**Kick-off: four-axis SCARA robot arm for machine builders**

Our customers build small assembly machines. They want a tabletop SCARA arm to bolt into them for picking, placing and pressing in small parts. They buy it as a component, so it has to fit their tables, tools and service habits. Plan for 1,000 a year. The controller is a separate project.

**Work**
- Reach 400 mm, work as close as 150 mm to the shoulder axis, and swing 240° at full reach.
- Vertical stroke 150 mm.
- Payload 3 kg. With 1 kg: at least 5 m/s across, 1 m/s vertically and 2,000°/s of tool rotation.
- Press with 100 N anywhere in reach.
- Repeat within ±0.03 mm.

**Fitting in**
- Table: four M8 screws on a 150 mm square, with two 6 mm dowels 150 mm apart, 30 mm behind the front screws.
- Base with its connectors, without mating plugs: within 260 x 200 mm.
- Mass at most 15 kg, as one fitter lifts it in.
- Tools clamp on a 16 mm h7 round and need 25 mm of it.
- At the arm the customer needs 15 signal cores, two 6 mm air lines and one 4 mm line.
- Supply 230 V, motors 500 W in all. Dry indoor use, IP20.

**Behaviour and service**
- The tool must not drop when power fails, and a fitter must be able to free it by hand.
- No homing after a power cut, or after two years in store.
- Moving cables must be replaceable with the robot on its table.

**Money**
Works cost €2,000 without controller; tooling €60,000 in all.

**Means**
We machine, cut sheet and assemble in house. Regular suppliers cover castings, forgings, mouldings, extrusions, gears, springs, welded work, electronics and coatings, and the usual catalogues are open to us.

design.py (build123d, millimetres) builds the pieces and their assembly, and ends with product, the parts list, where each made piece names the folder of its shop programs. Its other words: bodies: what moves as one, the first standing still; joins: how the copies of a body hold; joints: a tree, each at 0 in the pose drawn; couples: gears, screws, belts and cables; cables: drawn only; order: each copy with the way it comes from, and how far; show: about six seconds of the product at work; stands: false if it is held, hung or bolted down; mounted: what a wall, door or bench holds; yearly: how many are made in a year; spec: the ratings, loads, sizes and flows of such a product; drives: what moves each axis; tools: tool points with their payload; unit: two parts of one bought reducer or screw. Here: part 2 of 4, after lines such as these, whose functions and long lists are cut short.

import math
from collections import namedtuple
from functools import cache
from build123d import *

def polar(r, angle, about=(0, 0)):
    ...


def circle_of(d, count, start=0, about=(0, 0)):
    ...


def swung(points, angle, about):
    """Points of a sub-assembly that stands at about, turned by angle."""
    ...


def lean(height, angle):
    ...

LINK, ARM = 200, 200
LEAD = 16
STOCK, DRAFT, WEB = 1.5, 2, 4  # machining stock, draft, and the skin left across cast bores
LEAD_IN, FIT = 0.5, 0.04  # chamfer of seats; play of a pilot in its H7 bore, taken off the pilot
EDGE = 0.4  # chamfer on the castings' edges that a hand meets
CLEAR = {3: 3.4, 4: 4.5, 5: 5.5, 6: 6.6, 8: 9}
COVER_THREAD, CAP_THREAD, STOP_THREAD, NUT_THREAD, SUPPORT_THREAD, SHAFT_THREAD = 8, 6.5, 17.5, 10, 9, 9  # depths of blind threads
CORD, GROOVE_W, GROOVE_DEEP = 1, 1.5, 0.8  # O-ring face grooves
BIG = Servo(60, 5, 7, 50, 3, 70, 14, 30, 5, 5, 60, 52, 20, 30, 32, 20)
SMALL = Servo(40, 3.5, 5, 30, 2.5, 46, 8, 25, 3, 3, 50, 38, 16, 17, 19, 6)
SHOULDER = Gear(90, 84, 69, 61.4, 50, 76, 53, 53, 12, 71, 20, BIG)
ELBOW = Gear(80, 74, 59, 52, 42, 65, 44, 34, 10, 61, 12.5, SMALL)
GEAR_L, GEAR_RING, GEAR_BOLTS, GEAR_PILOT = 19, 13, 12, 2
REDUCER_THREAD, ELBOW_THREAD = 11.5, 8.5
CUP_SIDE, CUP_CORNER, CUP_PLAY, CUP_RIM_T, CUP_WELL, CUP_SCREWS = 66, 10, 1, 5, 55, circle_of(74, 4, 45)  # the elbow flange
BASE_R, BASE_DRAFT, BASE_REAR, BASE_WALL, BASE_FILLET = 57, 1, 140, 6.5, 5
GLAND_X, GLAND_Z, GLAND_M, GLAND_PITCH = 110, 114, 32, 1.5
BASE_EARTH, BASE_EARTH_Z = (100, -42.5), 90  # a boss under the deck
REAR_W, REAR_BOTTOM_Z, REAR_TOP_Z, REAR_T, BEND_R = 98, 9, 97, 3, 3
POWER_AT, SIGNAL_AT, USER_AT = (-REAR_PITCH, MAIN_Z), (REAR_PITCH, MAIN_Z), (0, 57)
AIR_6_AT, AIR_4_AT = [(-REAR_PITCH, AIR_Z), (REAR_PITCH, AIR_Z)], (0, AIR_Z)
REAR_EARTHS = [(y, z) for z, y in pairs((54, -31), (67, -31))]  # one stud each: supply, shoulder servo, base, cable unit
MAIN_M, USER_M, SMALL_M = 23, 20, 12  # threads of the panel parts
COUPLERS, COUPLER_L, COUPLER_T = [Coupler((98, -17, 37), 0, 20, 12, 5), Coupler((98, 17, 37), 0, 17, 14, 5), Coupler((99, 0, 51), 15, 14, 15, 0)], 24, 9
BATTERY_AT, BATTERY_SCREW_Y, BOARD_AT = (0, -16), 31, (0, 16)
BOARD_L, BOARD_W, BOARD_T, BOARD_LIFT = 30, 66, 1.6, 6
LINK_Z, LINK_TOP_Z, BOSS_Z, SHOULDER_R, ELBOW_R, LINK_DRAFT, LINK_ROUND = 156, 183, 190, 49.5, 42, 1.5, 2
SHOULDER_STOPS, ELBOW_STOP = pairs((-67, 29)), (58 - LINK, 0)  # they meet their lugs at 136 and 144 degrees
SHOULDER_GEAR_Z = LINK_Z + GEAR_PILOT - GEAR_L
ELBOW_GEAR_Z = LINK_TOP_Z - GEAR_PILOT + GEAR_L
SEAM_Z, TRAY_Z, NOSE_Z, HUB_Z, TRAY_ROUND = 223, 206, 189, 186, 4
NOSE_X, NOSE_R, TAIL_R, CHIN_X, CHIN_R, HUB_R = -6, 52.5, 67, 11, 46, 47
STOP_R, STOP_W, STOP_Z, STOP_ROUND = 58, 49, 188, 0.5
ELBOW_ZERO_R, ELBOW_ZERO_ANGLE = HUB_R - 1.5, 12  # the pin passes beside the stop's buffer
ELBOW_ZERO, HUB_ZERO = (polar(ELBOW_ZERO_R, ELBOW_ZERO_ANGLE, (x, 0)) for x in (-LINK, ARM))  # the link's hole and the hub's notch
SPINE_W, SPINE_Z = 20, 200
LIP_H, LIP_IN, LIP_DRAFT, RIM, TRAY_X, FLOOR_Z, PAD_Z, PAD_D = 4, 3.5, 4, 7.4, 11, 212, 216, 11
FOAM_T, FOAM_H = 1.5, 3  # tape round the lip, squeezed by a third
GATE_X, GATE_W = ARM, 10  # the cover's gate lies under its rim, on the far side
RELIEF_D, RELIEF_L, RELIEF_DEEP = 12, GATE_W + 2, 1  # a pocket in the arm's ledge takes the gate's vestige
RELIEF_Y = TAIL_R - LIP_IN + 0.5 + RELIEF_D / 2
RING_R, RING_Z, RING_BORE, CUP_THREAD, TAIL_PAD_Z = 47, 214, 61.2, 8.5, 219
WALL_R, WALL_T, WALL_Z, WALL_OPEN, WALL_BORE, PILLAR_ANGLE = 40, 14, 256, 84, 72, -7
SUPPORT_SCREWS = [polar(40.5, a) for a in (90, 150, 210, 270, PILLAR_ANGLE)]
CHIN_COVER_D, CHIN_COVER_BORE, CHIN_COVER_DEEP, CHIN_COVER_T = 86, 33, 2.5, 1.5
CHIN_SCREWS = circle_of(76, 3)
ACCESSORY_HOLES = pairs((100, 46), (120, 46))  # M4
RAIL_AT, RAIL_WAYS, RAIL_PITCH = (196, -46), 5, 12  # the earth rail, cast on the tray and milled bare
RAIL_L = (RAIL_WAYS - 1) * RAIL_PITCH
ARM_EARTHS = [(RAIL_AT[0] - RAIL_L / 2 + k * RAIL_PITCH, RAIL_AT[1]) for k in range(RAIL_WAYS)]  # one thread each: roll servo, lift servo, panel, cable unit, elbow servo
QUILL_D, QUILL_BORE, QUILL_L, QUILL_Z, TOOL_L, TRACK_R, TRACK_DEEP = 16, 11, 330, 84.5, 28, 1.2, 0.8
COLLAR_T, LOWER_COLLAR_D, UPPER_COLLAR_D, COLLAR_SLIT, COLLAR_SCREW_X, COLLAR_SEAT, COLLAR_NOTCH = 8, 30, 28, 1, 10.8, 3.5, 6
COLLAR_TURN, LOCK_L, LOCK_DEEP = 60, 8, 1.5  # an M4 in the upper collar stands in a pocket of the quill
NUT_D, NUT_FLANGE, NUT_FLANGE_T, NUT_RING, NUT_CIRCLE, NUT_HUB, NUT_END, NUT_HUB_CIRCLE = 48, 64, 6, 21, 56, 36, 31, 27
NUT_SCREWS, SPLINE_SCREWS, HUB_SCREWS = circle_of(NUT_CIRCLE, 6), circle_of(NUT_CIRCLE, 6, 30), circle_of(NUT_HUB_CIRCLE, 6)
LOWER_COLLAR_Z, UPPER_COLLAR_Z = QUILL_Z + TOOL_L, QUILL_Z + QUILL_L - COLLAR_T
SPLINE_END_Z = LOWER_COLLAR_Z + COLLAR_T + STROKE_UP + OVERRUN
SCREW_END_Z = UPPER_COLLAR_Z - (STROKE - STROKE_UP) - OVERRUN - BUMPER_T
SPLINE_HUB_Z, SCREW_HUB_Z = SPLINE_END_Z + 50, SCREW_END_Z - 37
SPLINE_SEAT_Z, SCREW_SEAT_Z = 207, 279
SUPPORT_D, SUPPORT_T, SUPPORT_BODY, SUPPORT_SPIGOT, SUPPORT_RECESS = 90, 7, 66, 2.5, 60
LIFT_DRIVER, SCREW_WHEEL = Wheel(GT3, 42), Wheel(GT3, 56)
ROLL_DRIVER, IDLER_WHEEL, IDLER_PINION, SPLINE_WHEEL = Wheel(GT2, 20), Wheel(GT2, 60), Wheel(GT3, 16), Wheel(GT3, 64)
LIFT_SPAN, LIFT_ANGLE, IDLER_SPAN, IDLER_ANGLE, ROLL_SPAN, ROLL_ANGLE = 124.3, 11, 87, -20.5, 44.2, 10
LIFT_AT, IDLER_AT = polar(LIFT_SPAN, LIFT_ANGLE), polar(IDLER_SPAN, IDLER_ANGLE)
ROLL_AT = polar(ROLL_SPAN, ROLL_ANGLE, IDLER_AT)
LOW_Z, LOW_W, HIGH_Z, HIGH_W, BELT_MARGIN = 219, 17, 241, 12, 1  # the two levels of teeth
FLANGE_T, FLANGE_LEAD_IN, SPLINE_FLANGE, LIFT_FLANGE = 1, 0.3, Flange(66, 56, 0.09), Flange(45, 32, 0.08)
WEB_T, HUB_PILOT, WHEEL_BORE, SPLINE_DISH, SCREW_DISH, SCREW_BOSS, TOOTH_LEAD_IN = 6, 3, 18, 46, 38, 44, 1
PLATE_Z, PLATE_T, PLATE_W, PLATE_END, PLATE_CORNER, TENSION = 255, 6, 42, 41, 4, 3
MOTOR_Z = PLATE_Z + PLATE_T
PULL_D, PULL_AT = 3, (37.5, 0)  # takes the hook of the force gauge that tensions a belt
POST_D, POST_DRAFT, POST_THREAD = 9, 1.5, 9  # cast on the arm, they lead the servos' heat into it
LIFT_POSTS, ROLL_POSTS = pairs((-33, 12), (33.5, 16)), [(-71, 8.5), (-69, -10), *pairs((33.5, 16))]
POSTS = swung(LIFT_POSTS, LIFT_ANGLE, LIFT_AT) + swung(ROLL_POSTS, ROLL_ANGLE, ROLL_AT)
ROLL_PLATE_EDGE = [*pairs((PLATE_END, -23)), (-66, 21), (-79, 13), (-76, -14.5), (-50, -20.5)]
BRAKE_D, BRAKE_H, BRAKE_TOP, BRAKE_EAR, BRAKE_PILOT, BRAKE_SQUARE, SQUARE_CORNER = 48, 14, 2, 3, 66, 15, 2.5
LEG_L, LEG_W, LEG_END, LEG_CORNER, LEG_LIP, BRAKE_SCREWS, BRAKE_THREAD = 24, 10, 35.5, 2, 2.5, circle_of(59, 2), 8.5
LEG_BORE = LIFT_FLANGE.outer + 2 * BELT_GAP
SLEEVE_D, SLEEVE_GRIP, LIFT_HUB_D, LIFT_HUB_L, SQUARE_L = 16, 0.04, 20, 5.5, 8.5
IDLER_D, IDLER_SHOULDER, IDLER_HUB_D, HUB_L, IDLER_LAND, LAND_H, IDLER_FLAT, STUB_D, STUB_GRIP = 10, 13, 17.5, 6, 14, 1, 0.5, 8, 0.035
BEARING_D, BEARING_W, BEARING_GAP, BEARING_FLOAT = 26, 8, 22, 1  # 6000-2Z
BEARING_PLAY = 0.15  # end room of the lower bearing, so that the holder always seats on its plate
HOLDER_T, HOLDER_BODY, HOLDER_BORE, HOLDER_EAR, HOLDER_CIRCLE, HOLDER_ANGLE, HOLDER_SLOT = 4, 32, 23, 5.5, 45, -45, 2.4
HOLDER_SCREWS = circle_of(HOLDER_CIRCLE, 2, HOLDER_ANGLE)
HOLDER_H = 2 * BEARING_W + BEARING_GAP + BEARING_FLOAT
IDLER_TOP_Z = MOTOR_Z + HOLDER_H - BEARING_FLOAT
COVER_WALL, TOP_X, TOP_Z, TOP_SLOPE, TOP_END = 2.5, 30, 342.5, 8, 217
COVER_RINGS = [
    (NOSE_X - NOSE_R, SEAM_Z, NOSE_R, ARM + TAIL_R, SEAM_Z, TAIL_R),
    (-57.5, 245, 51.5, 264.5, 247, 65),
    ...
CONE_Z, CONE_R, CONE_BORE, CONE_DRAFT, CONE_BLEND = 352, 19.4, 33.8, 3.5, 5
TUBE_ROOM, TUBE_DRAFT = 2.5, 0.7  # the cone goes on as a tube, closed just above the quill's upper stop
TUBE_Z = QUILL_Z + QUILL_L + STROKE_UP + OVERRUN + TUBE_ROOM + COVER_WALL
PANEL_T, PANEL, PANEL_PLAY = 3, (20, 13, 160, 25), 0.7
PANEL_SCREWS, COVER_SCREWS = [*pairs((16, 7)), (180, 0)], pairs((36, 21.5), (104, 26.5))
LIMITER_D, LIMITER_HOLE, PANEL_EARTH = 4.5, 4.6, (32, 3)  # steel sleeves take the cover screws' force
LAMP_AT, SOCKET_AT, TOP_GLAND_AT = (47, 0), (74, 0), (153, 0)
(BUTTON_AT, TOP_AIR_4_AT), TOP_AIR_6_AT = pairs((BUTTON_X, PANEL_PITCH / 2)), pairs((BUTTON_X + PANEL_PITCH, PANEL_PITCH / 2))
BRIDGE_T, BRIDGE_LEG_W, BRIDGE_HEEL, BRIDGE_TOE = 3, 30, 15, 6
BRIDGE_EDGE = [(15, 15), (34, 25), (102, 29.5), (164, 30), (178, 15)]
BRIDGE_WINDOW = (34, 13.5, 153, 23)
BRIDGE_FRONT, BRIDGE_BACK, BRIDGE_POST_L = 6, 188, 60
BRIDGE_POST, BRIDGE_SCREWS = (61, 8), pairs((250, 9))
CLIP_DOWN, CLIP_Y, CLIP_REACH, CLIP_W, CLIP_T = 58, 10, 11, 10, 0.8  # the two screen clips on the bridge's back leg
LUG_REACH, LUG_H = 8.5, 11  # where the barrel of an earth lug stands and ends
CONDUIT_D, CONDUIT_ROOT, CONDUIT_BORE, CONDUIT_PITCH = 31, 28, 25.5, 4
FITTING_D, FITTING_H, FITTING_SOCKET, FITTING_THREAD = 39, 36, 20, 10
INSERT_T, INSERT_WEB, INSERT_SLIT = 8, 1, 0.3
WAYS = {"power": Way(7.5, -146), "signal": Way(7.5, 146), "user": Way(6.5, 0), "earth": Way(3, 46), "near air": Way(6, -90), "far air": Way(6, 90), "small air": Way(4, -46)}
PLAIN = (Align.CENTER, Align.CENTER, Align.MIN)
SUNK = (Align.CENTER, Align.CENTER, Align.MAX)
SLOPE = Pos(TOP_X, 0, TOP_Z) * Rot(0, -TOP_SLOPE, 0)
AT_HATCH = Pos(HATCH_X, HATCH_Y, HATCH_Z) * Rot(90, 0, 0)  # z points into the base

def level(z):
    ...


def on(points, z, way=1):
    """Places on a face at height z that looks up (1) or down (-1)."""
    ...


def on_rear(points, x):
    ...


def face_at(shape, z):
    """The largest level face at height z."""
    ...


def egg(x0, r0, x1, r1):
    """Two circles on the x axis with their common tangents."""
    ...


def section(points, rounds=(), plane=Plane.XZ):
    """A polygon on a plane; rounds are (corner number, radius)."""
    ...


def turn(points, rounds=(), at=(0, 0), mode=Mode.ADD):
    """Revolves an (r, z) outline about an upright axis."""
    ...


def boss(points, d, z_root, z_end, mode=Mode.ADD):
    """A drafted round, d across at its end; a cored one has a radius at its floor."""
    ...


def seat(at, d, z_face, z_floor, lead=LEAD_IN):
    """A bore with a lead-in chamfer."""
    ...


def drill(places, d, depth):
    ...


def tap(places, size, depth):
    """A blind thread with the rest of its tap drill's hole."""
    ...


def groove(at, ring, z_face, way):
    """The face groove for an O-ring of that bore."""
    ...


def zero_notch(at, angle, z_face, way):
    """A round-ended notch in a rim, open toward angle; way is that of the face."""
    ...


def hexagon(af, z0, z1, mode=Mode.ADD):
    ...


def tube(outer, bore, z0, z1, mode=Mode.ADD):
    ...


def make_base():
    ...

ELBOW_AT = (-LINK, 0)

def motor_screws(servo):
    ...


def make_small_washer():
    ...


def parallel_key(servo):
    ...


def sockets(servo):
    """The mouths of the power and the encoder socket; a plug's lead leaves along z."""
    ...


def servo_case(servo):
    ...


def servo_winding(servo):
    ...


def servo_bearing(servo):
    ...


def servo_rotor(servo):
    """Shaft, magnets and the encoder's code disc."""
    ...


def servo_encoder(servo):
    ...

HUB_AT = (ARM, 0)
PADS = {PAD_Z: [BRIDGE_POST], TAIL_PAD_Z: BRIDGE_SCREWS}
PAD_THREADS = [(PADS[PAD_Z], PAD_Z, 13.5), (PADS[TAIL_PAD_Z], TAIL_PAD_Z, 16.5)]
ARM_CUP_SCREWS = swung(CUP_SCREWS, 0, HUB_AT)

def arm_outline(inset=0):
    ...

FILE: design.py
def earth_rail(width):
    with BuildSketch() as sketch:
        with Locations(RAIL_AT):
            SlotCenterToCenter(RAIL_L, width)
    return sketch.face()


@cache
def arm_casting():
    top, lip_z = WALL_Z + STOCK, SEAM_Z + LIP_H
    with BuildPart() as tray:
        with BuildSketch(level(lip_z)) as outline:
            add(arm_outline(RIM))
            split(bisect_by=Plane.YZ.offset(TRAY_X))
            fillet(outline.vertices().group_by(Axis.X)[0], 4)
        extrude(amount=FLOOR_Z - lip_z, taper=DRAFT)
        fillet(tray.edges().group_by(Axis.Z)[0], 3)
    with BuildPart() as part:
        extrude(level(SEAM_Z) * arm_outline(), TRAY_Z - SEAM_Z, taper=DRAFT)
        fillet(part.edges().group_by(Axis.Z)[0], TRAY_ROUND)
        with BuildPart() as chin:
            extrude(level(SEAM_Z) * egg(NOSE_X, NOSE_R, CHIN_X, CHIN_R), NOSE_Z - STOCK - SEAM_Z, taper=DRAFT)
            fillet(chin.edges().group_by(Axis.Z)[0], TRAY_ROUND + 1)
        turn([(0, HUB_Z - STOCK), (HUB_R - 0.5, HUB_Z - STOCK), (HUB_R + 0.3, TRAY_Z), (HUB_R + 6, TRAY_Z), (HUB_R + 6, TRAY_Z + 1), (0, TRAY_Z + 1)], [(2, 4)], HUB_AT)
        with BuildPart() as stop:  # the link's buffer meets the middle of either flat flank of this lug
            with BuildSketch(level(TRAY_Z + 1)) as lug:
                with Locations(HUB_AT):
                    Circle(STOP_R)
                    Rectangle(2 * STOP_R, STOP_W, align=(Align.MAX, Align.CENTER), mode=Mode.INTERSECT)
                fillet(lug.vertices().filter_by(lambda v: v.X < ARM - HUB_R and abs(v.Y) > 1), 2)
            extrude(amount=STOP_Z - TRAY_Z - 1, taper=DRAFT)
            fillet(stop.edges().group_by(Axis.Z)[0], STOP_ROUND)
        with BuildPart() as spine:
            with BuildSketch(level(TRAY_Z + 1)):
                with Locations((ARM / 2, 0)):
                    Rectangle(ARM - 80, SPINE_W)
            extrude(amount=SPINE_Z - TRAY_Z - 1, taper=15)
            fillet(spine.edges().group_by(Axis.Z)[0].filter_by(Axis.X), 3)
        extrude(level(SEAM_Z) * arm_outline(LIP_IN), LIP_H, taper=LIP_DRAFT)
        add(tray.part, mode=Mode.SUBTRACT)
        # Housing of the two nuts, open toward the belts
        with BuildSketch(level(FLOOR_Z)):
            with BuildLine(mode=Mode.PRIVATE) as middle:
                CenterArc((0, 0), WALL_R, WALL_OPEN, 360 - 2 * WALL_OPEN)
            SlotArc(middle.wire(), WALL_T)
        extrude(amount=top - FLOOR_Z, taper=1.5)
        boss([polar(WALL_R, PILLAR_ANGLE)], 10.5, FLOOR_Z - 1, top)
        boss([(0, 0)], 2 * WALL_R - WALL_T + 0.4, top + 1, SPLINE_SEAT_Z + STOCK, Mode.SUBTRACT)
        boss([(0, 0)], NUT_D - 2 * STOCK - 2, NOSE_Z - STOCK, SPLINE_SEAT_Z + STOCK - WEB, Mode.SUBTRACT)
        boss([HUB_AT], 2 * RING_R, FLOOR_Z - 1, RING_Z + STOCK)
        with Locations(*on(POSTS, PLATE_Z + STOCK)):
            high = PLATE_Z + STOCK - FLOOR_Z + 1
            Cone(POST_D / 2 + lean(high, POST_DRAFT), POST_D / 2, high, rotation=(0, 0, -90), align=SUNK)
        with BuildSketch(level(lip_z)):  # a web ties the outermost post to the rim
            with Locations(min(POSTS, key=lambda at: at[1])):
                RectangleRounded(POST_D + 4, RIM - 1, 1.5, align=(Align.CENTER, Align.MAX))
        extrude(amount=FLOOR_Z - 1 - lip_z, taper=-DRAFT)
        for z, points in PADS.items():
            boss(points, PAD_D, FLOOR_Z - 1, z + STOCK)
        extrude(level(FLOOR_Z - 1) * earth_rail(PAD_D + 0.5), TAIL_PAD_Z + STOCK - FLOOR_Z + 1, taper=DRAFT)
        boss([HUB_AT], ELBOW.outer - 2 * STOCK - 2, HUB_Z - STOCK, ELBOW_GEAR_Z - STOCK, Mode.SUBTRACT)
        boss([HUB_AT], RING_BORE - 2 * STOCK - 1, RING_Z + STOCK, ELBOW_GEAR_Z - STOCK + WEB, Mode.SUBTRACT)
    return part.part


def make_outer_arm():
    with BuildPart() as part:
        add(arm_casting())
        split(bisect_by=level(WALL_Z), keep=Keep.BOTTOM)
        # Elbow reducer from below, its servo's flange from above
        drill(on([HUB_AT], HUB_Z), 2 * HUB_R + 4, 5)
        chamfer(face_at(part, HUB_Z).outer_wire().edges(), EDGE)
        seat(HUB_AT, ELBOW.outer, HUB_Z, ELBOW_GEAR_Z)
        groove(HUB_AT, ELBOW.brim_ring, ELBOW_GEAR_Z, -1)
        tap(on(circle_of(ELBOW.fixed_circle, GEAR_BOLTS, 0, HUB_AT), ELBOW_GEAR_Z, -1), 3, ELBOW_THREAD)
        zero_notch(HUB_ZERO, ELBOW_ZERO_ANGLE, HUB_Z, -1)
        with BuildSketch(level(RING_Z)):
            with Locations(HUB_AT):
                RectangleRounded(CUP_SIDE + 2 * CUP_PLAY, CUP_SIDE + 2 * CUP_PLAY, CUP_CORNER + CUP_PLAY)
        extrude(amount=STOCK, mode=Mode.SUBTRACT)
        seat(HUB_AT, RING_BORE, RING_Z, ELBOW_GEAR_Z)
        tap(on(ARM_CUP_SCREWS, RING_Z), 4, CUP_THREAD)
        # Spline nut from above, its cover from below
        drill(on([(0, 0)], NOSE_Z), 130, 5)
        seat((0, 0), CHIN_COVER_D + 1, NOSE_Z, NOSE_Z + CHIN_COVER_DEEP, EDGE)
        tap(on(CHIN_SCREWS, NOSE_Z + CHIN_COVER_DEEP, -1), 3, COVER_THREAD)
        seat((0, 0), WALL_BORE, WALL_Z, SPLINE_SEAT_Z)
        seat((0, 0), NUT_D, SPLINE_SEAT_Z, NOSE_Z)
        drill(on(SPLINE_SCREWS, SPLINE_SEAT_Z), 4, SPLINE_SEAT_Z - NOSE_Z)
        tap(on(SUPPORT_SCREWS, WALL_Z), 4, SUPPORT_THREAD)
        # Posts of the motor plates, pads for the bridge, and the earth rail
        drill(on(POSTS, WALL_Z), PAD_D + 1, WALL_Z - PLATE_Z)
        tap(on(POSTS, PLATE_Z), 4, POST_THREAD)
        for z, points in PADS.items():
            drill(on(points, SEAM_Z + LIP_H), PAD_D + 1, SEAM_Z + LIP_H - z)
        extrude(level(TAIL_PAD_Z) * earth_rail(PAD_D + 1), STOCK, mode=Mode.SUBTRACT)
        tap(on(ARM_EARTHS, TAIL_PAD_Z), 4, COVER_THREAD)
        for points, z, depth in PAD_THREADS:
            tap(on(points, z), 4, depth)
        drill(on(ACCESSORY_HOLES, TRAY_Z, -1), 4, FLOOR_Z - TRAY_Z + 1)
        # Relief under the cover's gate, so that the rim seats all round
        with BuildSketch(level(SEAM_Z)):
            with Locations((GATE_X, RELIEF_Y)):
                SlotCenterToCenter(RELIEF_L, RELIEF_D)
        extrude(amount=-RELIEF_DEEP, mode=Mode.SUBTRACT)
    return part.part


def make_rim_foam():
    """Takes up the play between lip and cover."""
    z, inset = SEAM_Z + (LIP_H - FOAM_H) / 2, LIP_IN + lean((LIP_H - FOAM_H) / 2, LIP_DRAFT)
    with BuildPart() as part:
        extrude(level(z) * arm_outline(inset - FOAM_T), FOAM_H, taper=LIP_DRAFT)
        extrude(level(z) * arm_outline(inset), FOAM_H, taper=LIP_DRAFT, mode=Mode.SUBTRACT)
    return part.part


def make_chin_cover():
    with BuildPart() as part:
        tube(CHIN_COVER_D, CHIN_COVER_BORE, 0, CHIN_COVER_T)
        drill(on(CHIN_SCREWS, CHIN_COVER_T), CLEAR[3], CHIN_COVER_T)
    return part.part


def make_nut_support():
    r, spigot, top = SUPPORT_D / 2, (WALL_BORE - FIT) / 2, SCREW_SEAT_Z - WALL_Z
    with BuildPart() as part:
        turn([(0, 0), (SUPPORT_RECESS / 2, 0), (SUPPORT_RECESS / 2, -SUPPORT_SPIGOT), (spigot - LEAD_IN, -SUPPORT_SPIGOT), (spigot, LEAD_IN - SUPPORT_SPIGOT), (spigot, 0), (r, 0), (r, SUPPORT_T),
              (SUPPORT_BODY / 2, SUPPORT_T), (SUPPORT_BODY / 2, top), (0, top)])
        seat((0, 0), NUT_D, top, 0)
        drill(on(SUPPORT_SCREWS, SUPPORT_T), CLEAR[4], SUPPORT_T)
        tap(on(NUT_SCREWS, top), 4, NUT_THREAD)
    return part.part


def outer_rows(count=17):
    """The cover's rings at even steps, on curves that pass through the given ones."""
    rows = COVER_RINGS
    steps = [math.dist(a[:2], b[:2]) + math.dist(a[3:5], b[3:5]) for a, b in zip(rows, rows[1:])]
    rates = [[(v - u) / h for u, v in zip(a, b)] for a, b, h in zip(rows, rows[1:], steps)]
    slopes = [rates[0], *([2 * p * q / (p + q) if p * q > 0 else 0 for p, q in zip(a, b)] for a, b in zip(rates, rates[1:])), rates[-1]]
    out = []
    for i in range(count):
        s, k = i * sum(steps) / (count - 1), 0
        while k < len(steps) - 1 and s > steps[k]:
            s, k = s - steps[k], k + 1
        t, h = s / steps[k], steps[k]
        out.append([(1 + 2 * t) * (1 - t) ** 2 * a + t * (1 - t) ** 2 * h * p + t * t * (3 - 2 * t) * b + t * t * (t - 1) * h * q for a, b, p, q in zip(rows[k], rows[k + 1], slopes[k], slopes[k + 1])])
    return out


def inner_rows():
    """The same rings one wall further in; the first lies below the seam, the last under the flat top."""
    rows, w, out = outer_rows(), COVER_WALL, []
    x0, z0, r0, x1, z1, r1 = rows[0]
    out.append([x0 + w - 0.05, z0 - 2, r0 - w + 0.05, x1 - w + 0.15, z1 - 2, r1 - w + 0.15])
    for before, row, after in zip(rows, rows[1:], rows[2:]):
        nose = math.atan2(after[0] - before[0], after[1] - before[1])
        tail = math.atan2(before[3] - after[3], after[4] - before[4])
        flank = [w * math.cos(math.atan2(before[k + 1] - after[k + 1], after[k] - before[k])) for k in (1, 4)]
        out.append([row[0] + w * math.cos(nose), row[1] - w * math.sin(nose), row[2] - flank[0], row[3] - w * math.cos(tail), row[4] - w * math.sin(tail), row[5] - flank[1]])
    x0, z0, r0, x1, z1, r1 = rows[-1]
    dx, dz = polar(w, TOP_SLOPE - 90)
    return out + [[x0 + dx, z0 + dz, r0 - 0.5, x1 + dx, z1 + dz, r1 - 0.5]]


def cover_ring(x0, z0, r0, x1, z1, r1):
    plane = Plane((x0, 0, z0), (x1 - x0, 0, z1 - z0), (z0 - z1, 0, x1 - x0))
    return plane * egg(r0, r0, math.hypot(x1 - x0, z1 - z0) - r1, r1)


@cache
def cover_body():
    with BuildPart() as part:
        loft([cover_ring(*row) for row in outer_rows()])
        turn([(0, CONE_Z - 60), (CONE_R + lean(60, CONE_DRAFT), CONE_Z - 60), (CONE_R, CONE_Z), (CONE_R - lean(TUBE_Z - CONE_Z, TUBE_DRAFT), TUBE_Z), (0, TUBE_Z)], [(3, 2)])
        fillet(part.edges(Select.NEW), CONE_BLEND)
    return part.part


@cache
def cover_room():
    with BuildPart() as part:
        loft([cover_ring(*row) for row in inner_rows()])
        lid_z = TUBE_Z - COVER_WALL
        turn([(0, CONE_Z - 60), (CONE_BORE / 2 + lean(60, CONE_DRAFT), CONE_Z - 60), (CONE_BORE / 2, CONE_Z), (CONE_BORE / 2 - lean(lid_z - CONE_Z, TUBE_DRAFT), lid_z), (0, lid_z)])
        fillet(part.edges(Select.NEW), CONE_BLEND + COVER_WALL)
    return part.part


@cache
def cover_window():
    """The window clears the panel, so the cover comes off by four screws and slides up the conduit with everything connected."""
    x0, r0, x1, r1 = PANEL
    with BuildPart() as part:
        extrude(Pos(0, 0, 3) * SLOPE * level(-COVER_WALL / 2) * egg(x0, r0 + PANEL_PLAY, x1, r1 + PANEL_PLAY), 6, dir=(0, 0, -1))
    return part.part


def make_cover():
    with BuildPart() as part:
        add(cover_body())
        add(cover_room(), mode=Mode.SUBTRACT)
        add(cover_window(), mode=Mode.SUBTRACT)
        drill([SLOPE * place for place in on(COVER_SCREWS, 1)], LIMITER_HOLE, COVER_WALL + 2)  # drilled, so that no weld line runs from them
        # Drilled too, and chamfered on both sides: it lets the tool's lines into the quill, and keeps fingers out
        r, c, lid_z = QUILL_BORE / 2, LEAD_IN, TUBE_Z - COVER_WALL
        turn([(0, lid_z), (r + c, lid_z), (r, lid_z + c), (r, TUBE_Z - c), (r + c, TUBE_Z), (0, TUBE_Z)], mode=Mode.SUBTRACT)
    return part.part


PANEL_HOLES = [(SOCKET_AT, USER_M), (TOP_GLAND_AT, GLAND_M), *((at, SMALL_M) for at in (LAMP_AT, BUTTON_AT, TOP_AIR_4_AT, *TOP_AIR_6_AT))]


def make_user_panel():
    with BuildPart() as part:
        with BuildSketch():
            add(egg(*PANEL))
            for at, size in PANEL_HOLES:
                with Locations(at):
                    Circle(size / 2 + 0.2, mode=Mode.SUBTRACT)
            with Locations(*PANEL_SCREWS):
                Circle(CLEAR[3] / 2, mode=Mode.SUBTRACT)
            with Locations(PANEL_EARTH):
                Circle(CLEAR[4] / 2, mode=Mode.SUBTRACT)
        extrude(amount=PANEL_T)
    return part.part


def bridge_line():
    """The middle of the bridge's sheet from the front foot to the back foot, along the slope and square to it."""
    def seen(x, z):
        p = (SLOPE.inverse() * Pos(x, 0, z + BRIDGE_T / 2)).position
        return (p.X, p.Z)
    front, back, top = BRIDGE_POST[0], BRIDGE_SCREWS[0][0], -COVER_WALL - BRIDGE_T / 2
    return [seen(front + BRIDGE_TOE, PAD_Z + BRIDGE_POST_L), seen(front - BRIDGE_HEEL, PAD_Z + BRIDGE_POST_L), (BRIDGE_FRONT, top), (BRIDGE_BACK, top), seen(back - BRIDGE_HEEL, TAIL_PAD_Z), seen(back + BRIDGE_TOE, TAIL_PAD_Z)]


def clip_places():
    """The screws of the power and the signal cable's clip, on the back of the bridge's back leg; x points to the leg's nearer edge."""
    top, foot = (Vector(x, 0, z) for x, z in bridge_line()[3:5])
    down = (foot - top).normalized()
    back = Vector(-down.Z, 0, down.X)
    return [Location(Plane(top + down * CLIP_DOWN + back * (BRIDGE_T / 2) + Vector(0, side * CLIP_Y, 0), (0, side, 0), back)) for side in (-1, 1)]


def bridge_top():
    with BuildSketch() as sketch:
        Polygon(*((x, -y) for x, y in BRIDGE_EDGE), *BRIDGE_EDGE[::-1], align=None)
    return sketch.face()


def make_bridge():
    """Carries the panel and holds the cover down; the cover, tight on its lip, braces it against the conduit's pull."""
    with BuildPart() as part:
        with BuildSketch(Plane.XZ):
            with BuildLine():
                FilletPolyline(*bridge_line(), radius=BEND_R + BRIDGE_T / 2)
            trace(line_width=BRIDGE_T)
        extrude(amount=BRIDGE_LEG_W / 2, both=True)
        extrude(level(-COVER_WALL) * bridge_top(), -BRIDGE_T)
        extrude(level(-COVER_WALL) * egg(*BRIDGE_WINDOW), -BRIDGE_T, mode=Mode.SUBTRACT)
        drill(on(PANEL_SCREWS + COVER_SCREWS, -COVER_WALL), 3, BRIDGE_T)
        drill(clip_places(), 4, BRIDGE_T)
        feet = on([BRIDGE_POST], PAD_Z + BRIDGE_POST_L + BRIDGE_T + 1) + on(BRIDGE_SCREWS, TAIL_PAD_Z + BRIDGE_T + 1)
        drill([SLOPE.inverse() * place for place in feet], CLEAR[5], BRIDGE_T + 2)
    return part.part


# ---------------------------------------------------------------- Quill
SPLINE_TRACKS = [a + side * 17 for a in (60, 180, 300) for side in (1, -1)]
LOCK_SCREW = Location((LOCK_DEEP - QUILL_D / 2 - LOCK_L, 0, COLLAR_T / 2), (0, -90, 0))
QUILL_TOP = Location((0, 0, QUILL_L), (0, 180, 0))  # the upper collar sits here, its lead-in downward


def make_quill():
    """Hollow ball screw spline shaft; the tool end is 16 h7 with a flat and a conical dimple.
    The flat, set parallel to the arm, is the roll's zero; the end face, gauged from the milled chin, is the lift's."""
    r, centre, start = QUILL_D / 2, QUILL_D / 2 + TRACK_R - TRACK_DEEP, TOOL_L + COLLAR_T + 5
    with BuildPart() as track:  # half a turn of the screw's ball track
        with BuildLine():
            Helix(LEAD, LEAD / 2, centre)
        with BuildSketch(Plane.XZ):
            with Locations((centre, 0)):
                Circle(TRACK_R)
        sweep(is_frenet=True)
    with BuildPart() as part:
        turn([(QUILL_BORE / 2, 0), (r - LEAD_IN, 0), (r, LEAD_IN), (r, QUILL_L - LEAD_IN), (r - LEAD_IN, QUILL_L), (QUILL_BORE / 2, QUILL_L)])
        with Locations((0, r - 1, 15)):
            Box(QUILL_D, 2, 10, align=(Align.CENTER, Align.MIN, Align.CENTER), mode=Mode.SUBTRACT)
        with Locations(Location((r, 0, 15), (0, -90, 0))):
            Cone(1.5, 0, 1.5, align=PLAIN, mode=Mode.SUBTRACT)
        # The track runs up to the upper collar, so it passes the whole screw nut at the lower hard stop; its run-out through the top end isn't drawn
        halves = int(2 * (QUILL_L - COLLAR_T - start) / LEAD)
        for half in (0, 1):
            with Locations(*(Location((0, 0, start + k * LEAD / 2), 60 + 180 * half) for k in range(half, halves, 2))):
                add(track.part, mode=Mode.SUBTRACT)
        drill(on([polar(centre + 0.1, a) for a in SPLINE_TRACKS], QUILL_L), 2 * TRACK_R - 0.4, QUILL_L)
        drill([QUILL_TOP * LOCK_SCREW], 4.1, LOCK_L)
    return part.part


def ball_rows(grow, mode):
    """The two rows of a nut's support bearing; z = 0 is the flange's seat."""
    with Locations((0, 0, 1), (0, 0, NUT_FLANGE_T - NUT_RING + 5)):
        Torus(NUT_HUB / 2 + 1, 2.2 + grow, mode=mode)


def make_nut_ring():
    with BuildPart() as part:
        tube(NUT_D - FIT, NUT_HUB + 2.1, NUT_FLANGE_T - NUT_RING, 0)
        tube(NUT_FLANGE, NUT_HUB + 2.1, 0, NUT_FLANGE_T)
        ball_rows(0.05, Mode.SUBTRACT)
        drill(on(NUT_SCREWS, NUT_FLANGE_T), CLEAR[4], NUT_FLANGE_T)
    return part.part


def quill_nut(hub, end, splined):
    """The turning nut: its pulley is screwed to the face at hub, the collar stops on the face at end."""
    way, low = math.copysign(1, hub), NUT_FLANGE_T - NUT_RING
    with BuildPart() as part:
        tube(NUT_HUB + 2, QUILL_D + 0.08, low, NUT_FLANGE_T)
        tube(NUT_HUB - FIT, QUILL_D + 0.08, 0, hub)
        tube(NUT_END, QUILL_D + 0.08, 0, end)
        ball_rows(0, Mode.ADD)
        chamfer([part.edges().filter_by(GeomType.CIRCLE).group_by(Axis.Z)[k].sort_by(SortBy.RADIUS)[-1] for k in (0, -1)], LEAD_IN)
        drill(on(HUB_SCREWS, hub, way), 3, 7.5)
        if splined:
            with Locations(*((*polar(QUILL_D / 2 + TRACK_R - TRACK_DEEP + 0.1, a), end + 3) for a in SPLINE_TRACKS)):
                Cylinder(TRACK_R - 0.25, hub - end - 6, align=PLAIN)
    return part.part


def make_spline_nut():
    return quill_nut(SPLINE_HUB_Z - SPLINE_SEAT_Z, SPLINE_END_Z - SPLINE_SEAT_Z, True)


def make_screw_nut():
    return quill_nut(SCREW_HUB_Z - SCREW_SEAT_Z, SCREW_END_Z - SCREW_SEAT_Z, False)


COLLAR_SCREW = Location((COLLAR_SCREW_X, COLLAR_SEAT, COLLAR_T / 2), (-90, 0, 0))


def stop_collar(d):
    r, b, c = d / 2, QUILL_D / 2, LEAD_IN
    with BuildPart() as part:
        turn([(b, 0), (r - c, 0), (r, c), (r, COLLAR_T - c), (r - c, COLLAR_T), (b + c, COLLAR_T), (b, COLLAR_T - c)])
        Box(d, COLLAR_SLIT, 2 * COLLAR_T, align=(Align.MIN, Align.CENTER, Align.CENTER), mode=Mode.SUBTRACT)
        with BuildSketch(Plane(COLLAR_SCREW)):
            SlotCenterPoint((r, 0), (0, 0), COLLAR_NOTCH)
        extrude(amount=r, mode=Mode.SUBTRACT)
        drill([COLLAR_SCREW], CLEAR[3], COLLAR_SEAT)
        drill([COLLAR_SCREW], 3, d)
    return part.part


def make_lower_collar():
    return stop_collar(LOWER_COLLAR_D)


def make_upper_collar():
    """It alone keeps the quill from falling out, so a screw locks it besides the clamp."""
    with BuildPart() as part:
        add(stop_collar(UPPER_COLLAR_D))
        drill([LOCK_SCREW], 4, LOCK_L)
    return part.part


# ---------------------------------------------------------------- Belt drives; z = 0 is the lower edge of the teeth
def tip_d(wheel):
    """The cords' line lies outside the teeth."""
    return round(wheel.form.pitch * wheel.teeth / math.pi - 2 * wheel.form.cord, 2)


def tooth_arcs(wheel):
    """One groove and the land after it, as arcs through three points: tip radius, flank, root, flank, tip radius, land."""
    form, tip = wheel.form, tip_d(wheel) / 2
    root_centre = Vector(tip - form.depth + form.root_r, 0)
    flank_centre = root_centre + Vector(math.sqrt((form.flank_r - form.root_r) ** 2 - form.offset ** 2), -form.offset)
    a, b, c = tip - form.tip_r, flank_centre.length, form.flank_r + form.tip_r
    mouth = math.degrees(math.atan2(flank_centre.Y, flank_centre.X) + math.acos((a * a + b * b - c * c) / (2 * a * b)))
    tip_centre = Vector(polar(a, mouth))

    def toward(centre, r, *points):
        return centre + sum(((p - centre).normalized() for p in points), Vector()).normalized() * r

    low, high, land = toward(flank_centre, form.flank_r, root_centre), toward(flank_centre, form.flank_r, tip_centre), Vector(polar(tip, mouth))
    side = [low, toward(flank_centre, form.flank_r, low, high), high, toward(tip_centre, form.tip_r, high, land), land]
    points = [*((p.X, -p.Y) for p in side[::-1]), (tip - form.depth, 0), *((p.X, p.Y) for p in side), polar(tip, 180 / wheel.teeth), polar(tip, 360 / wheel.teeth - mouth)]
    return [points[k:k + 3] for k in range(0, len(points) - 1, 2)]


def toothed(wheel, width):
    """A length of toothed pulley bar with the belt's own GT groove."""
    with BuildSketch() as sketch:
        with BuildLine():
            add([Edge.make_three_point_arc(*swung(arc, 360 * (k + 0.5) / wheel.teeth, (0, 0))) for k in range(wheel.teeth) for arc in tooth_arcs(wheel)])
        make_face()
    extrude(sketch.sketch, width)


def make_spline_pulley():
    face = SPLINE_HUB_Z - LOW_Z
    with BuildPart() as part:
        toothed(SPLINE_WHEEL, LOW_W)
        tube(SPLINE_FLANGE.bore + SPLINE_FLANGE.grip, WHEEL_BORE, -FLANGE_T, LOW_W + FLANGE_T)
        seat((0, 0), NUT_HUB, -FLANGE_T, face)
        drill(on([(0, 0)], LOW_W + FLANGE_T), SPLINE_DISH, LOW_W + FLANGE_T - face - WEB_T)
        drill(on([(0, 0)], LOW_W), WHEEL_BORE, LOW_W)
        drill(on(HUB_SCREWS, face + WEB_T), CLEAR[3], WEB_T)
    return part.part


def make_screw_pulley():
    face, tip = SCREW_HUB_Z - HIGH_Z, tip_d(SCREW_WHEEL) / 2
    with BuildPart() as part:
        toothed(SCREW_WHEEL, HIGH_W)
        turn([(tip - TOOTH_LEAD_IN, 0), (tip + 1, 0), (tip + 1, TOOTH_LEAD_IN + 1)], mode=Mode.SUBTRACT)  # leads the teeth into the belt
        tube(SCREW_BOSS, WHEEL_BORE, HIGH_W, face + HUB_PILOT)
        seat((0, 0), NUT_HUB, face + HUB_PILOT, face)
        drill(on([(0, 0)], 0, -1), SCREW_DISH, face - WEB_T)
        drill(on([(0, 0)], face), WHEEL_BORE, face)
        drill(on(HUB_SCREWS, face), CLEAR[3], WEB_T)
    return part.part


def set_screw_place(shaft_r, z, length=4):
    """The outer end of an M3 whose tip bears on the shaft from -x."""
    return Location((-shaft_r - length, 0, z), (0, -90, 0))


LIFT_SET_Z, IDLER_SET_Z, ROLL_SET_Z = -FLANGE_T - 2.5, HIGH_W + HUB_L / 2, -2
KEYWAY_TO, KEYWAY_FLOOR = SMALL.shaft / 2 + 1.4, SMALL.shaft / 2 - 0.6 * SMALL.key


def make_lift_pulley():
    with BuildPart() as part:
        toothed(LIFT_DRIVER, HIGH_W)
        tube(LIFT_FLANGE.bore + LIFT_FLANGE.grip, SLEEVE_D, -FLANGE_T, HIGH_W + FLANGE_T)
        seat((0, 0), SLEEVE_D, -FLANGE_T, HIGH_W + FLANGE_T)
    return part.part


def make_brake_hub():
    """Steel, keyed on the lift motor's shaft; the pulley is pressed on its sleeve, and its square end drives the brake's disc.
    The press fit closes the bore, so this is reamed to H7 again with the pulley on."""
    r, bore, top, low = (SLEEVE_D + SLEEVE_GRIP) / 2, SMALL.shaft / 2, HIGH_W + FLANGE_T, -FLANGE_T - LIFT_HUB_L
    with BuildPart() as part:
        turn([(bore, low), (LIFT_HUB_D / 2, low), (LIFT_HUB_D / 2, -FLANGE_T), (r, -FLANGE_T), (r, top - LEAD_IN), (r - LEAD_IN, top), (bore, top)])
        with BuildSketch(level(low)):
            RectangleRounded(BRAKE_SQUARE, BRAKE_SQUARE, SQUARE_CORNER)
        extrude(amount=-SQUARE_L)
        seat((0, 0), SMALL.shaft, top, low - SQUARE_L)
        Box(KEYWAY_TO, SMALL.key, 60, align=(Align.MIN, Align.CENTER, Align.CENTER), mode=Mode.SUBTRACT)
        drill([Rot(0, 0, 90) * set_screw_place(LIFT_HUB_D / 2, LIFT_SET_Z)], 3, LIFT_HUB_D / 2 + 4)
    return part.part


def pulley_flange(flange):
    with BuildPart() as part:
        Cylinder(flange.outer / 2, FLANGE_T, align=PLAIN)
        seat((0, 0), flange.bore, FLANGE_T, 0, FLANGE_LEAD_IN)
    return part.part


def make_spline_flange():
    return pulley_flange(SPLINE_FLANGE)


def make_lift_flange():
    return pulley_flange(LIFT_FLANGE)


def make_idler_pulley():
    top = MOTOR_Z - HIGH_Z
    with BuildPart() as part:
        toothed(IDLER_WHEEL, HIGH_W)
        tube(IDLER_HUB_D, IDLER_D, HIGH_W, top - LAND_H)  # the hub runs through the plate; its land bears on the lower bearing's inner ring
        tube(IDLER_LAND, IDLER_D, HIGH_W, top)
        seat((0, 0), IDLER_D, 0, top)
        drill([set_screw_place(IDLER_HUB_D / 2, IDLER_SET_Z)], 3, IDLER_HUB_D / 2 + 4)
    return part.part


def make_idler_pinion():
    with BuildPart() as part:
        toothed(IDLER_PINION, LOW_W)
        seat((0, 0), STUB_D, LOW_W, 0)
    return part.part

def make_idler_shaft():
    """The pinion of the second roll stage is pressed on its stub."""
    shoulder, top, r, stub = HIGH_Z - LOW_Z, IDLER_TOP_Z - LOW_Z - 0.5, IDLER_D / 2, (STUB_D + STUB_GRIP) / 2
    with BuildPart() as part:
        turn([(0, 0), (stub - LEAD_IN, 0), (stub, LEAD_IN), (stub, LOW_W), (IDLER_SHOULDER / 2, LOW_W), (IDLER_SHOULDER / 2, shoulder), (r, shoulder), (r, top - LEAD_IN), (r - LEAD_IN, top), (0, top)])
        with Locations((IDLER_FLAT - r, 0, shoulder + IDLER_SET_Z)):
            Box(2, IDLER_D, HUB_L, align=(Align.MAX, Align.CENTER, Align.CENTER), mode=Mode.SUBTRACT)
        tap(on([(0, 0)], top), 3, SHAFT_THREAD)
    return part.part


def holder_foot():
    """A diamond with an ear at each end."""
    with BuildSketch() as sketch:
        with PolarLocations(0, 2, HOLDER_ANGLE):
            add(egg(0, HOLDER_BODY / 2, HOLDER_CIRCLE / 2, HOLDER_EAR))
    return sketch.face()


def make_idler_holder():
    """The lower bearing is shut in between its shoulder and the plate; the upper one floats."""
    with BuildPart() as part:
        extrude(holder_foot(), HOLDER_T)
        Cylinder(HOLDER_BODY / 2, HOLDER_H, align=PLAIN)
        drill(on([(0, 0)], HOLDER_H), HOLDER_BORE, HOLDER_H)
        seat((0, 0), BEARING_D, 0, BEARING_W + BEARING_PLAY)
        seat((0, 0), BEARING_D, HOLDER_H, BEARING_W + BEARING_GAP - BEARING_FLOAT)
        with BuildSketch():
            with Locations(*HOLDER_SCREWS):
                SlotCenterToCenter(HOLDER_SLOT, CLEAR[4])
        extrude(amount=HOLDER_T, mode=Mode.SUBTRACT)
    return part.part


def make_bearing_spacer():
    with BuildPart() as part:
        tube(IDLER_LAND, IDLER_D + 0.1, 0, BEARING_GAP)
    return part.part


def make_roll_pulley():
    """Too small for a keyway: one set screw stands as a dog in the keyway of the motor's shaft, and the other, a quarter turn on, clamps the round."""
    with BuildPart() as part:
        toothed(ROLL_DRIVER, HIGH_W)
        tube(16, SMALL.shaft, -FLANGE_T - HUB_L - 1, 0)
        tube(16, SMALL.shaft, HIGH_W, HIGH_W + FLANGE_T)
        drill(on([(0, 0)], HIGH_W), SMALL.shaft, HIGH_W)
        drill([Rot(0, 0, angle) * set_screw_place(SMALL.shaft / 2, ROLL_SET_Z) for angle in (0, 90)], 3, 8)
    return part.part


def roll_plate_blank():
    with BuildSketch() as sketch:
        Polygon(*ROLL_PLATE_EDGE, align=None)
        fillet(sketch.vertices(), PLATE_CORNER)
        Circle(SMALL.pilot / 2 + 0.1, mode=Mode.SUBTRACT)
        with Locations((-ROLL_SPAN, 0)):
            SlotCenterToCenter(HOLDER_SLOT, IDLER_HUB_D + 3, mode=Mode.SUBTRACT)
        with Locations(*ROLL_POSTS):
            SlotCenterToCenter(TENSION, CLEAR[4], rotation=IDLER_ANGLE - ROLL_ANGLE, mode=Mode.SUBTRACT)
    return sketch.face()


PLATE_MOTOR_SCREWS = [(x, -y) for x, y in motor_screws(SMALL)]
PLATE_HOLDER_SCREWS = swung(HOLDER_SCREWS, 0, (-ROLL_SPAN, 0))


def make_lift_plate():
    """The servo's pilot and the lips that centre the brake are bored in line. With the brake off, the belt slips between pulley and leg while the hub stays on its shaft."""
    with BuildPart() as part:
        with BuildSketch():
            RectangleRounded(2 * PLATE_END, PLATE_W, PLATE_CORNER)
            with Locations(*LIFT_POSTS):
                SlotCenterToCenter(TENSION, CLEAR[4], mode=Mode.SUBTRACT)
        extrude(amount=PLATE_T)
        with BuildSketch():
            RectangleRounded(2 * LEG_END, LEG_W, LEG_CORNER)
        extrude(amount=-LEG_L - LEG_LIP)
        seat((0, 0), BRAKE_PILOT, -LEG_L - LEG_LIP, -LEG_L)
        seat((0, 0), LEG_BORE, -LEG_L, 0)
        seat((0, 0), SMALL.pilot, PLATE_T, 0)
        drill(on(PLATE_MOTOR_SCREWS, PLATE_T), 4, PLATE_T)
        drill(on([PULL_AT], PLATE_T), PULL_D, PLATE_T)
        tap(on(BRAKE_SCREWS, -LEG_L, -1), 3, BRAKE_THREAD)
    return part.part


def make_roll_plate():
    with BuildPart() as part:
        extrude(roll_plate_blank(), PLATE_T)
        drill(on(PLATE_MOTOR_SCREWS + PLATE_HOLDER_SCREWS, PLATE_T), 4, PLATE_T)
        drill(on([PULL_AT], PLATE_T), PULL_D, PLATE_T)
    return part.part


def belt(first, second, span, width):  # a closed belt, toothed all round; its teeth are drawn on the free runs only
    r0, r1, back, pitch = tip_d(first) / 2, tip_d(second) / 2, 0.38 * first.form.pitch, first.form.pitch
    angle, run = math.degrees(math.acos((r0 - r1) / span)), math.sqrt(span ** 2 - (r0 - r1) ** 2)
    free = [math.sqrt(2.5 * r * back) + pitch / 2 for r in (r0, r1)]
    with BuildPart() as part:
        with BuildSketch():
            add(egg(0, r0 + back, span, r1 + back))
            add(egg(0, r0, span, r1), mode=Mode.SUBTRACT)
            with Locations(*(polar(free[0] + k * pitch, side * (angle - 90), polar(r0 - 0.02 * pitch, side * angle)) for side in (1, -1) for k in range(int((run - sum(free)) / pitch) + 1))):
                Circle(0.28 * pitch)
        extrude(amount=width - 2 * BELT_MARGIN)
    return part.part


def make_brake():
    """Coil, armature and pressure plate; z = 0 is the top of its ears, whose turned ends are the pilot."""
    with BuildPart() as part:
        with BuildSketch():
            Circle((BRAKE_PILOT - FIT) / 2)
            Rectangle(2 * BRAKE_PILOT, LEG_W, mode=Mode.INTERSECT)
        extrude(amount=-BRAKE_EAR)
        tube(BRAKE_D, 22, BRAKE_TOP - BRAKE_H, BRAKE_TOP)
        drill(on([(0, 0)], 0), 22, BRAKE_H)
        drill(on([(0, 0)], 0), 40, 4.2)
        drill(on(BRAKE_SCREWS, 0), CLEAR[3], BRAKE_EAR)
    return part.part


def make_brake_disc():
    """It rides on the hub alone, 0.1 mm clear of the case."""
    with BuildPart() as part:
        with BuildSketch(level(-0.1)):
            Circle(19)
            RectangleRounded(BRAKE_SQUARE + 0.1, BRAKE_SQUARE + 0.1, SQUARE_CORNER - 0.5, mode=Mode.SUBTRACT)
        extrude(amount=-4)
    return part.part


# ---------------------------------------------------------------- Conduit and panel parts; z = 0 is the panel's face
def make_conduit_fitting():
    socket_z, claw = FITTING_H - FITTING_SOCKET, FITTING_H - 2 * CONDUIT_PITCH
    bore, mouth = CONDUIT_BORE / 2, CONDUIT_D / 2 + 0.1
    with BuildPart() as part:
        turn([(bore, -FITTING_THREAD), (GLAND_M / 2, -FITTING_THREAD), (GLAND_M / 2, 0), (FITTING_D / 2 - 1.5, 0), (FITTING_D / 2 - 1.5, 2), (FITTING_D / 2, 3), (FITTING_D / 2, FITTING_H - 2), (FITTING_D / 2 - 1.5, FITTING_H),
              (mouth, FITTING_H), (mouth, claw + 1.4), (mouth - 0.6, claw + 0.1), (mouth, claw + 0.1), (mouth, socket_z), (bore, socket_z)])
        with Locations((0, 0, 3)):  # spanner flats
            with PolarLocations(FITTING_D / 2 + 0.8, 6):
                Box(4, FITTING_D / 2, 9, align=PLAIN, mode=Mode.SUBTRACT)
    return part.part


def way_at(way):
    return polar(CONDUIT_BORE / 2 - INSERT_WEB - way.d / 2, way.angle)


def make_relief_insert():
    """Grips each cable and tube where it leaves the conduit; each hole is slit to the rim, so it goes on the finished loom."""
    with BuildPart() as part:
        with BuildSketch():
            Circle(CONDUIT_BORE / 2)
            for way in WAYS.values():
                with Locations(Location((*way_at(way), 0), way.angle)):
                    Circle(way.d / 2, mode=Mode.SUBTRACT)
                    Rectangle(way.d + INSERT_WEB, INSERT_SLIT, align=(Align.MIN, Align.CENTER), mode=Mode.SUBTRACT)
        extrude(amount=-INSERT_T)
    return part.part


def plug_pair(coupler):  # plug and socket stand mated, as one piece
    """Each pair has a width of its own, and passes the deck's bore. In a shielded pair, ferrules crimp each cable's braid all round on to a metal shell under the hood."""
    with BuildPart() as part:
        Box(COUPLER_L / 2, COUPLER_T, coupler.wide, align=(Align.MIN, Align.CENTER, Align.CENTER))
        Box(COUPLER_L / 2, COUPLER_T - 1, coupler.wide - 2, align=(Align.MAX, Align.CENTER, Align.CENTER))
        with Locations((-2, 0, coupler.wide / 2 - 1)):
            Box(10, 4, 2.5, align=PLAIN)  # thumb latch
        if coupler.ferrule:
            Cylinder(COUPLER_T / 2 - 0.2, COUPLER_L + 2 * coupler.ferrule, rotation=(0, 90, 0))
    return part.part


def conduit_end(radius, ribs):
    """The ribbed length at a fitting, bent toward -x from the fitting's mouth on."""
    rib, hinge = 0.6 * CONDUIT_PITCH, Axis((-radius, 0, 0), (0, -1, 0))
    step = math.degrees(CONDUIT_PITCH / radius)
    with BuildSketch() as root:
        Circle(CONDUIT_ROOT / 2)
        Circle(CONDUIT_BORE / 2, mode=Mode.SUBTRACT)
    with BuildPart() as one:
        turn([(CONDUIT_ROOT / 2 - 0.6, -rib), (CONDUIT_D / 2, -rib), (CONDUIT_D / 2, 0), (CONDUIT_ROOT / 2 - 0.6, 0)])
    with BuildPart() as part:
        extrude(root.sketch, -FITTING_SOCKET)
        revolve(root.sketch, hinge, ribs * step)
        add([Pos(0, 0, -k * CONDUIT_PITCH) * one.part for k in range(FITTING_SOCKET // CONDUIT_PITCH)])
        add([(Pos(0, 0, -0.2) * one.part).rotate(hinge, k * step) for k in range(1, ribs + 1)])
    return part.part


def round_socket(thread, height, pins, flutes=0):
    """A keyed circular connector, held in its panel by a nut."""
    r = thread / 2
    with BuildPart() as part:
        turn([(0, -14), (r - 1.5, -14), (r - 1.5, -8), (r, -8), (r, 0), (r + 1.5, 0), (r + 1.5, 2), (r + 0.7, 2), (r + 0.7, height - 1), (r, height), (r - 1.5, height), (r - 1.5, 4), (0, 4)])
        with Locations((r - 1.8, 0, 4)):
            Box(1.6, 2, height - 5, align=PLAIN)
        drill(on([(0, 0), *circle_of(0.3 * thread, 5), *circle_of(0.58 * thread, pins - 6, 20)], 4), 1.2, 3)
        if flutes:
            drill(on(circle_of(thread + 2.6, flutes), height), 2.2, height - 3)
    return part.part


def panel_part(head, depth, bore=0, dome=0):
    """A lamp, button or air bulkhead with a low bezel."""
    r = SMALL_M / 2
    with BuildPart() as part:
        turn([(0, -depth), (r - 1, -depth), (r - 1, -8), (r, -8), (r, 0), (r + 1, 0), (r + 1, head - 1), (r + 0.3, head - 0.5), (r - 1.5, head - 0.5), (r - 1.5, head + dome), (0, head + dome)], [(9, dome + 0.3)])
        if bore:
            drill(on([(0, 0)], head), bore, head + depth)
    return part.part


def panel_nut(thread, af, height):
    with BuildPart() as part:
        hexagon(af, -height, 0)
        drill(on([(0, 0)], 0), thread, height)
    return part.part


def make_earth_lug():
    """An angled ring terminal for one conductor; its barrel stands clear of the socket wrench."""
    with BuildPart() as part:
        tube(8, 4.3, 0, 0.8)
        extrude(section([(3, 0), (LUG_REACH + 0.4, 0), (LUG_REACH + 0.4, 3), (LUG_REACH - 0.4, 3), (LUG_REACH - 0.4, 0.8), (3, 0.8)], [(1, 1.6), (4, 0.8)]), 1.8, both=True)
        with Locations((LUG_REACH, 0, LUG_H)):
            Cylinder(2.3, LUG_H - 3, align=SUNK)
        drill(on([(LUG_REACH, 0)], LUG_H), 3.1, 3)
    return part.part


CLIP_LOOP = (CLIP_REACH, CLIP_T - WAYS["power"].d / 2)


def make_screen_clip():
    """A P-clip as its screw draws it shut on a cable's braid, which is folded back over the sheath."""
    r = WAYS["power"].d / 2
    with BuildPart() as part:
        with BuildSketch(Plane.XZ):
            with Locations((CLIP_REACH, 0)):
                Rectangle(CLIP_REACH + 4.5, 2 * CLIP_T, align=(Align.MAX, Align.MIN))
            with Locations(CLIP_LOOP):
                Circle(r + CLIP_T)
                Circle(r, mode=Mode.SUBTRACT)
        extrude(amount=CLIP_W / 2, both=True)
        drill(on([(0, 0)], 2 * CLIP_T), 4.3, 2 * CLIP_T)
    return part.part


# ---------------------------------------------------------------- Standard parts
HEAD, BUTTON = {3: (5.5, 3, 2.5), 4: (7, 4, 3), 5: (8.5, 5, 4), 8: (13, 8, 6)}, {3: 5.7, 4: 7.6}


@cache
def cap_screw(d, length):
    across, high, key = HEAD[d]
    with BuildPart() as part:
        Cylinder(d / 2, length, align=SUNK)
        Cylinder(across / 2, high, align=PLAIN)
        hexagon(key, high / 2, high, Mode.SUBTRACT)
    return part.part


@cache
def button_screw(d, length):
    with BuildPart() as part:
        turn([(0, -length), (d / 2, -length), (d / 2, 0), (BUTTON[d] / 2, 0), (BUTTON[d] / 2, 0.1 * d), (0.7 * d, 0.4 * d), (0.4 * d, 0.55 * d), (0, 0.55 * d)])
        hexagon(0.63 * d, 0.2 * d, d, Mode.SUBTRACT)
    return part.part


@cache
def sunk_screw(d, length):
    with BuildPart() as part:
        turn([(0, -length), (d / 2, -length), (d / 2, -0.62 * d), (1.12 * d, 0), (0, 0)])
        hexagon(2, -1.2, 0, Mode.SUBTRACT)
    return part.part


@cache
def set_screw(d, length):
    with BuildPart() as part:
        Cylinder(d / 2, length, align=SUNK)
        hexagon(d / 2, -1.5, 0, Mode.SUBTRACT)
    return part.part


def hex_nut(d, af, height):
    with BuildPart() as part:
        hexagon(af, 0, height)
        drill(on([(0, 0)], height), d, height)
    return part.part


@cache
def plain_ring(outer, bore, height):
    with BuildPart() as part:
        tube(outer, bore, 0, height)
    return part.part


@cache
def o_ring(bore, cord=CORD):
    with BuildPart() as part:
        Torus((bore + cord) / 2, cord / 2)
    return part.part


def dowel_pin(d, length):
    with BuildPart() as part:
        Cylinder(d / 2, length, align=PLAIN)
    return part.part


@cache
def standoff(d, af, length, stud, depth):
    with BuildPart() as part:
        hexagon(af, 0, length)
        Cylinder(d / 2, stud, align=SUNK)
        drill(on([(0, 0)], length), d, depth)
    return part.part


# ---------------------------------------------------------------- Places
AT_ARM = Pos(-LINK - ARM, 0, 0)
AT_SHOULDER = Pos(0, 0, SHOULDER_GEAR_Z)
AT_ELBOW = Pos(-LINK, 0, ELBOW_GEAR_Z) * Rot(0, 0, 90) * Rot(180, 0, 0)
AT_LIFT, AT_ROLL = AT_ARM * Pos(*LIFT_AT) * Rot(0, 0, LIFT_ANGLE), AT_ARM * Pos(*ROLL_AT) * Rot(0, 0, ROLL_ANGLE)
AT_IDLER = AT_ARM * Pos(*IDLER_AT) * Rot(0, 0, ROLL_ANGLE)
AT_ROLL_PULLEY = AT_ROLL * Pos(0, 0, HIGH_Z) * Rot(0, 0, 180)
AT_BIG_SERVO = AT_SHOULDER * Pos(0, 0, -SHOULDER.flange_t)
AT_SMALL_SERVOS = [AT_ELBOW * Pos(0, 0, -ELBOW.flange_t), *(at * Pos(0, 0, MOTOR_Z) * Rot(180, 0, 0) for at in (AT_LIFT, AT_ROLL))]
AT_POWER_PLUGS, AT_ENCODER_PLUGS = ([AT_BIG_SERVO * sockets(BIG)[k], *(at * sockets(SMALL)[k] for at in AT_SMALL_SERVOS)] for k in (0, 1))
AT_BRAKE = AT_LIFT * Pos(0, 0, PLATE_Z - LEG_L)
AT_SPLINE, AT_SCREW = AT_ARM * Pos(0, 0, SPLINE_SEAT_Z), AT_ARM * Pos(0, 0, SCREW_SEAT_Z)
AT_COLLARS = [AT_ARM * Pos(0, 0, LOWER_COLLAR_Z) * Rot(0, 0, COLLAR_TURN), AT_ARM * Pos(0, 0, QUILL_Z) * QUILL_TOP]
AT_CAPS = [Pos(0, 0, BOSS_Z), Pos(*ELBOW_AT, LINK_Z) * Rot(180, 0, 0)]
AT_STOPS = on(SHOULDER_STOPS, LINK_Z, -1) + on([ELBOW_STOP], LINK_TOP_Z)
AT_PANEL = AT_ARM * SLOPE * Pos(0, 0, PANEL_T - COVER_WALL)
AT_FITTINGS = [Pos(GLAND_X, 0, GLAND_Z), AT_PANEL * Pos(*TOP_GLAND_AT) * Rot(0, 0, 180)]
AT_MAINS = on_rear([POWER_AT, SIGNAL_AT], BASE_REAR + REAR_T)
AT_USERS = [*on_rear([USER_AT], BASE_REAR + REAR_T), AT_PANEL * Pos(*SOCKET_AT)]
AT_AIR_6 = on_rear(AIR_6_AT, BASE_REAR + REAR_T) + [AT_PANEL * Pos(*at) for at in TOP_AIR_6_AT[::-1]]
AT_AIR_4 = [*on_rear([AIR_4_AT], BASE_REAR + REAR_T), AT_PANEL * Pos(*TOP_AIR_4_AT)]
AT_LAMP, AT_BUTTON = AT_PANEL * Pos(*LAMP_AT), AT_PANEL * Pos(*BUTTON_AT)
AT_BOARD, AT_BATTERY = AT_HATCH * Pos(*BOARD_AT, BOARD_LIFT) * Rot(0, 0, 90), AT_HATCH * Pos(*BATTERY_AT) * Rot(0, 0, 90)
AT_COUPLERS = [Pos(*coupler.at) * Rot(0, -coupler.slope, 0) for coupler in COUPLERS]
AT_BASE_EARTH, AT_PANEL_EARTH = Pos(*BASE_EARTH, BASE_EARTH_Z) * Rot(0, 180, 0), AT_PANEL * Pos(*PANEL_EARTH, -PANEL_T) * Rot(180, 0, 0) * Rot(0, 0, 90)
AT_REAR_EARTHS = [Pos(BASE_REAR, y, z) * Rot(0, -90, 0) * Rot(0, 0, math.copysign(90, -y)) for y, z in REAR_EARTHS]
AT_RAIL_EARTHS = [AT_ARM * place * Rot(0, 0, 90) for place in on(ARM_EARTHS, TAIL_PAD_Z)]
AT_EARTHS = [*AT_REAR_EARTHS, AT_PANEL_EARTH, AT_BASE_EARTH, *AT_RAIL_EARTHS]
STUDS = len(REAR_EARTHS) + 1  # the lugs on the two panels sit on studs, those on the castings under screws
AT_LUGS = [at * Pos(0, 0, 0.5) for at in AT_EARTHS]
AT_CLIPS = [AT_ARM * SLOPE * place for place in clip_places()]
BRIDGE_FEET = on([BRIDGE_POST], PAD_Z + BRIDGE_POST_L + BRIDGE_T) + on(BRIDGE_SCREWS, TAIL_PAD_Z + BRIDGE_T)
AT_SEALS = [at * Pos(0, 0, z) for at in (AT_SHOULDER, AT_ELBOW) for z in (CORD / 2 - GROOVE_DEEP, GEAR_L + GROOVE_DEEP - CORD / 2)]
AT_BEARINGS = [AT_IDLER * Pos(0, 0, MOTOR_Z + z) for z in (0, BEARING_W + BEARING_GAP)]
BEHIND_REAR, BEHIND_PANEL = Pos(0, 0, -REAR_T), Pos(0, 0, -PANEL_T)


def flange_places(z, width):
    return on([(0, 0)], z - FLANGE_T) + on([(0, 0)], z + width + FLANGE_T, -1)


def each(frame, places, piece):
    return [frame * place * piece for place in places]


if __name__ == "__main__":
    HERE = Location()
    small_case, small_winding, small_rotor, small_encoder, small_bearing = (f(SMALL) for f in (servo_case, servo_winding, servo_rotor, servo_encoder, servo_bearing))
    small_key, small_washer, nut_ring = parallel_key(SMALL), make_small_washer(), make_nut_ring()
    small_nut = panel_nut(SMALL_M, 14, 3)
    assembly = Compound(children=[
        HERE * make_base(),  # Base-1
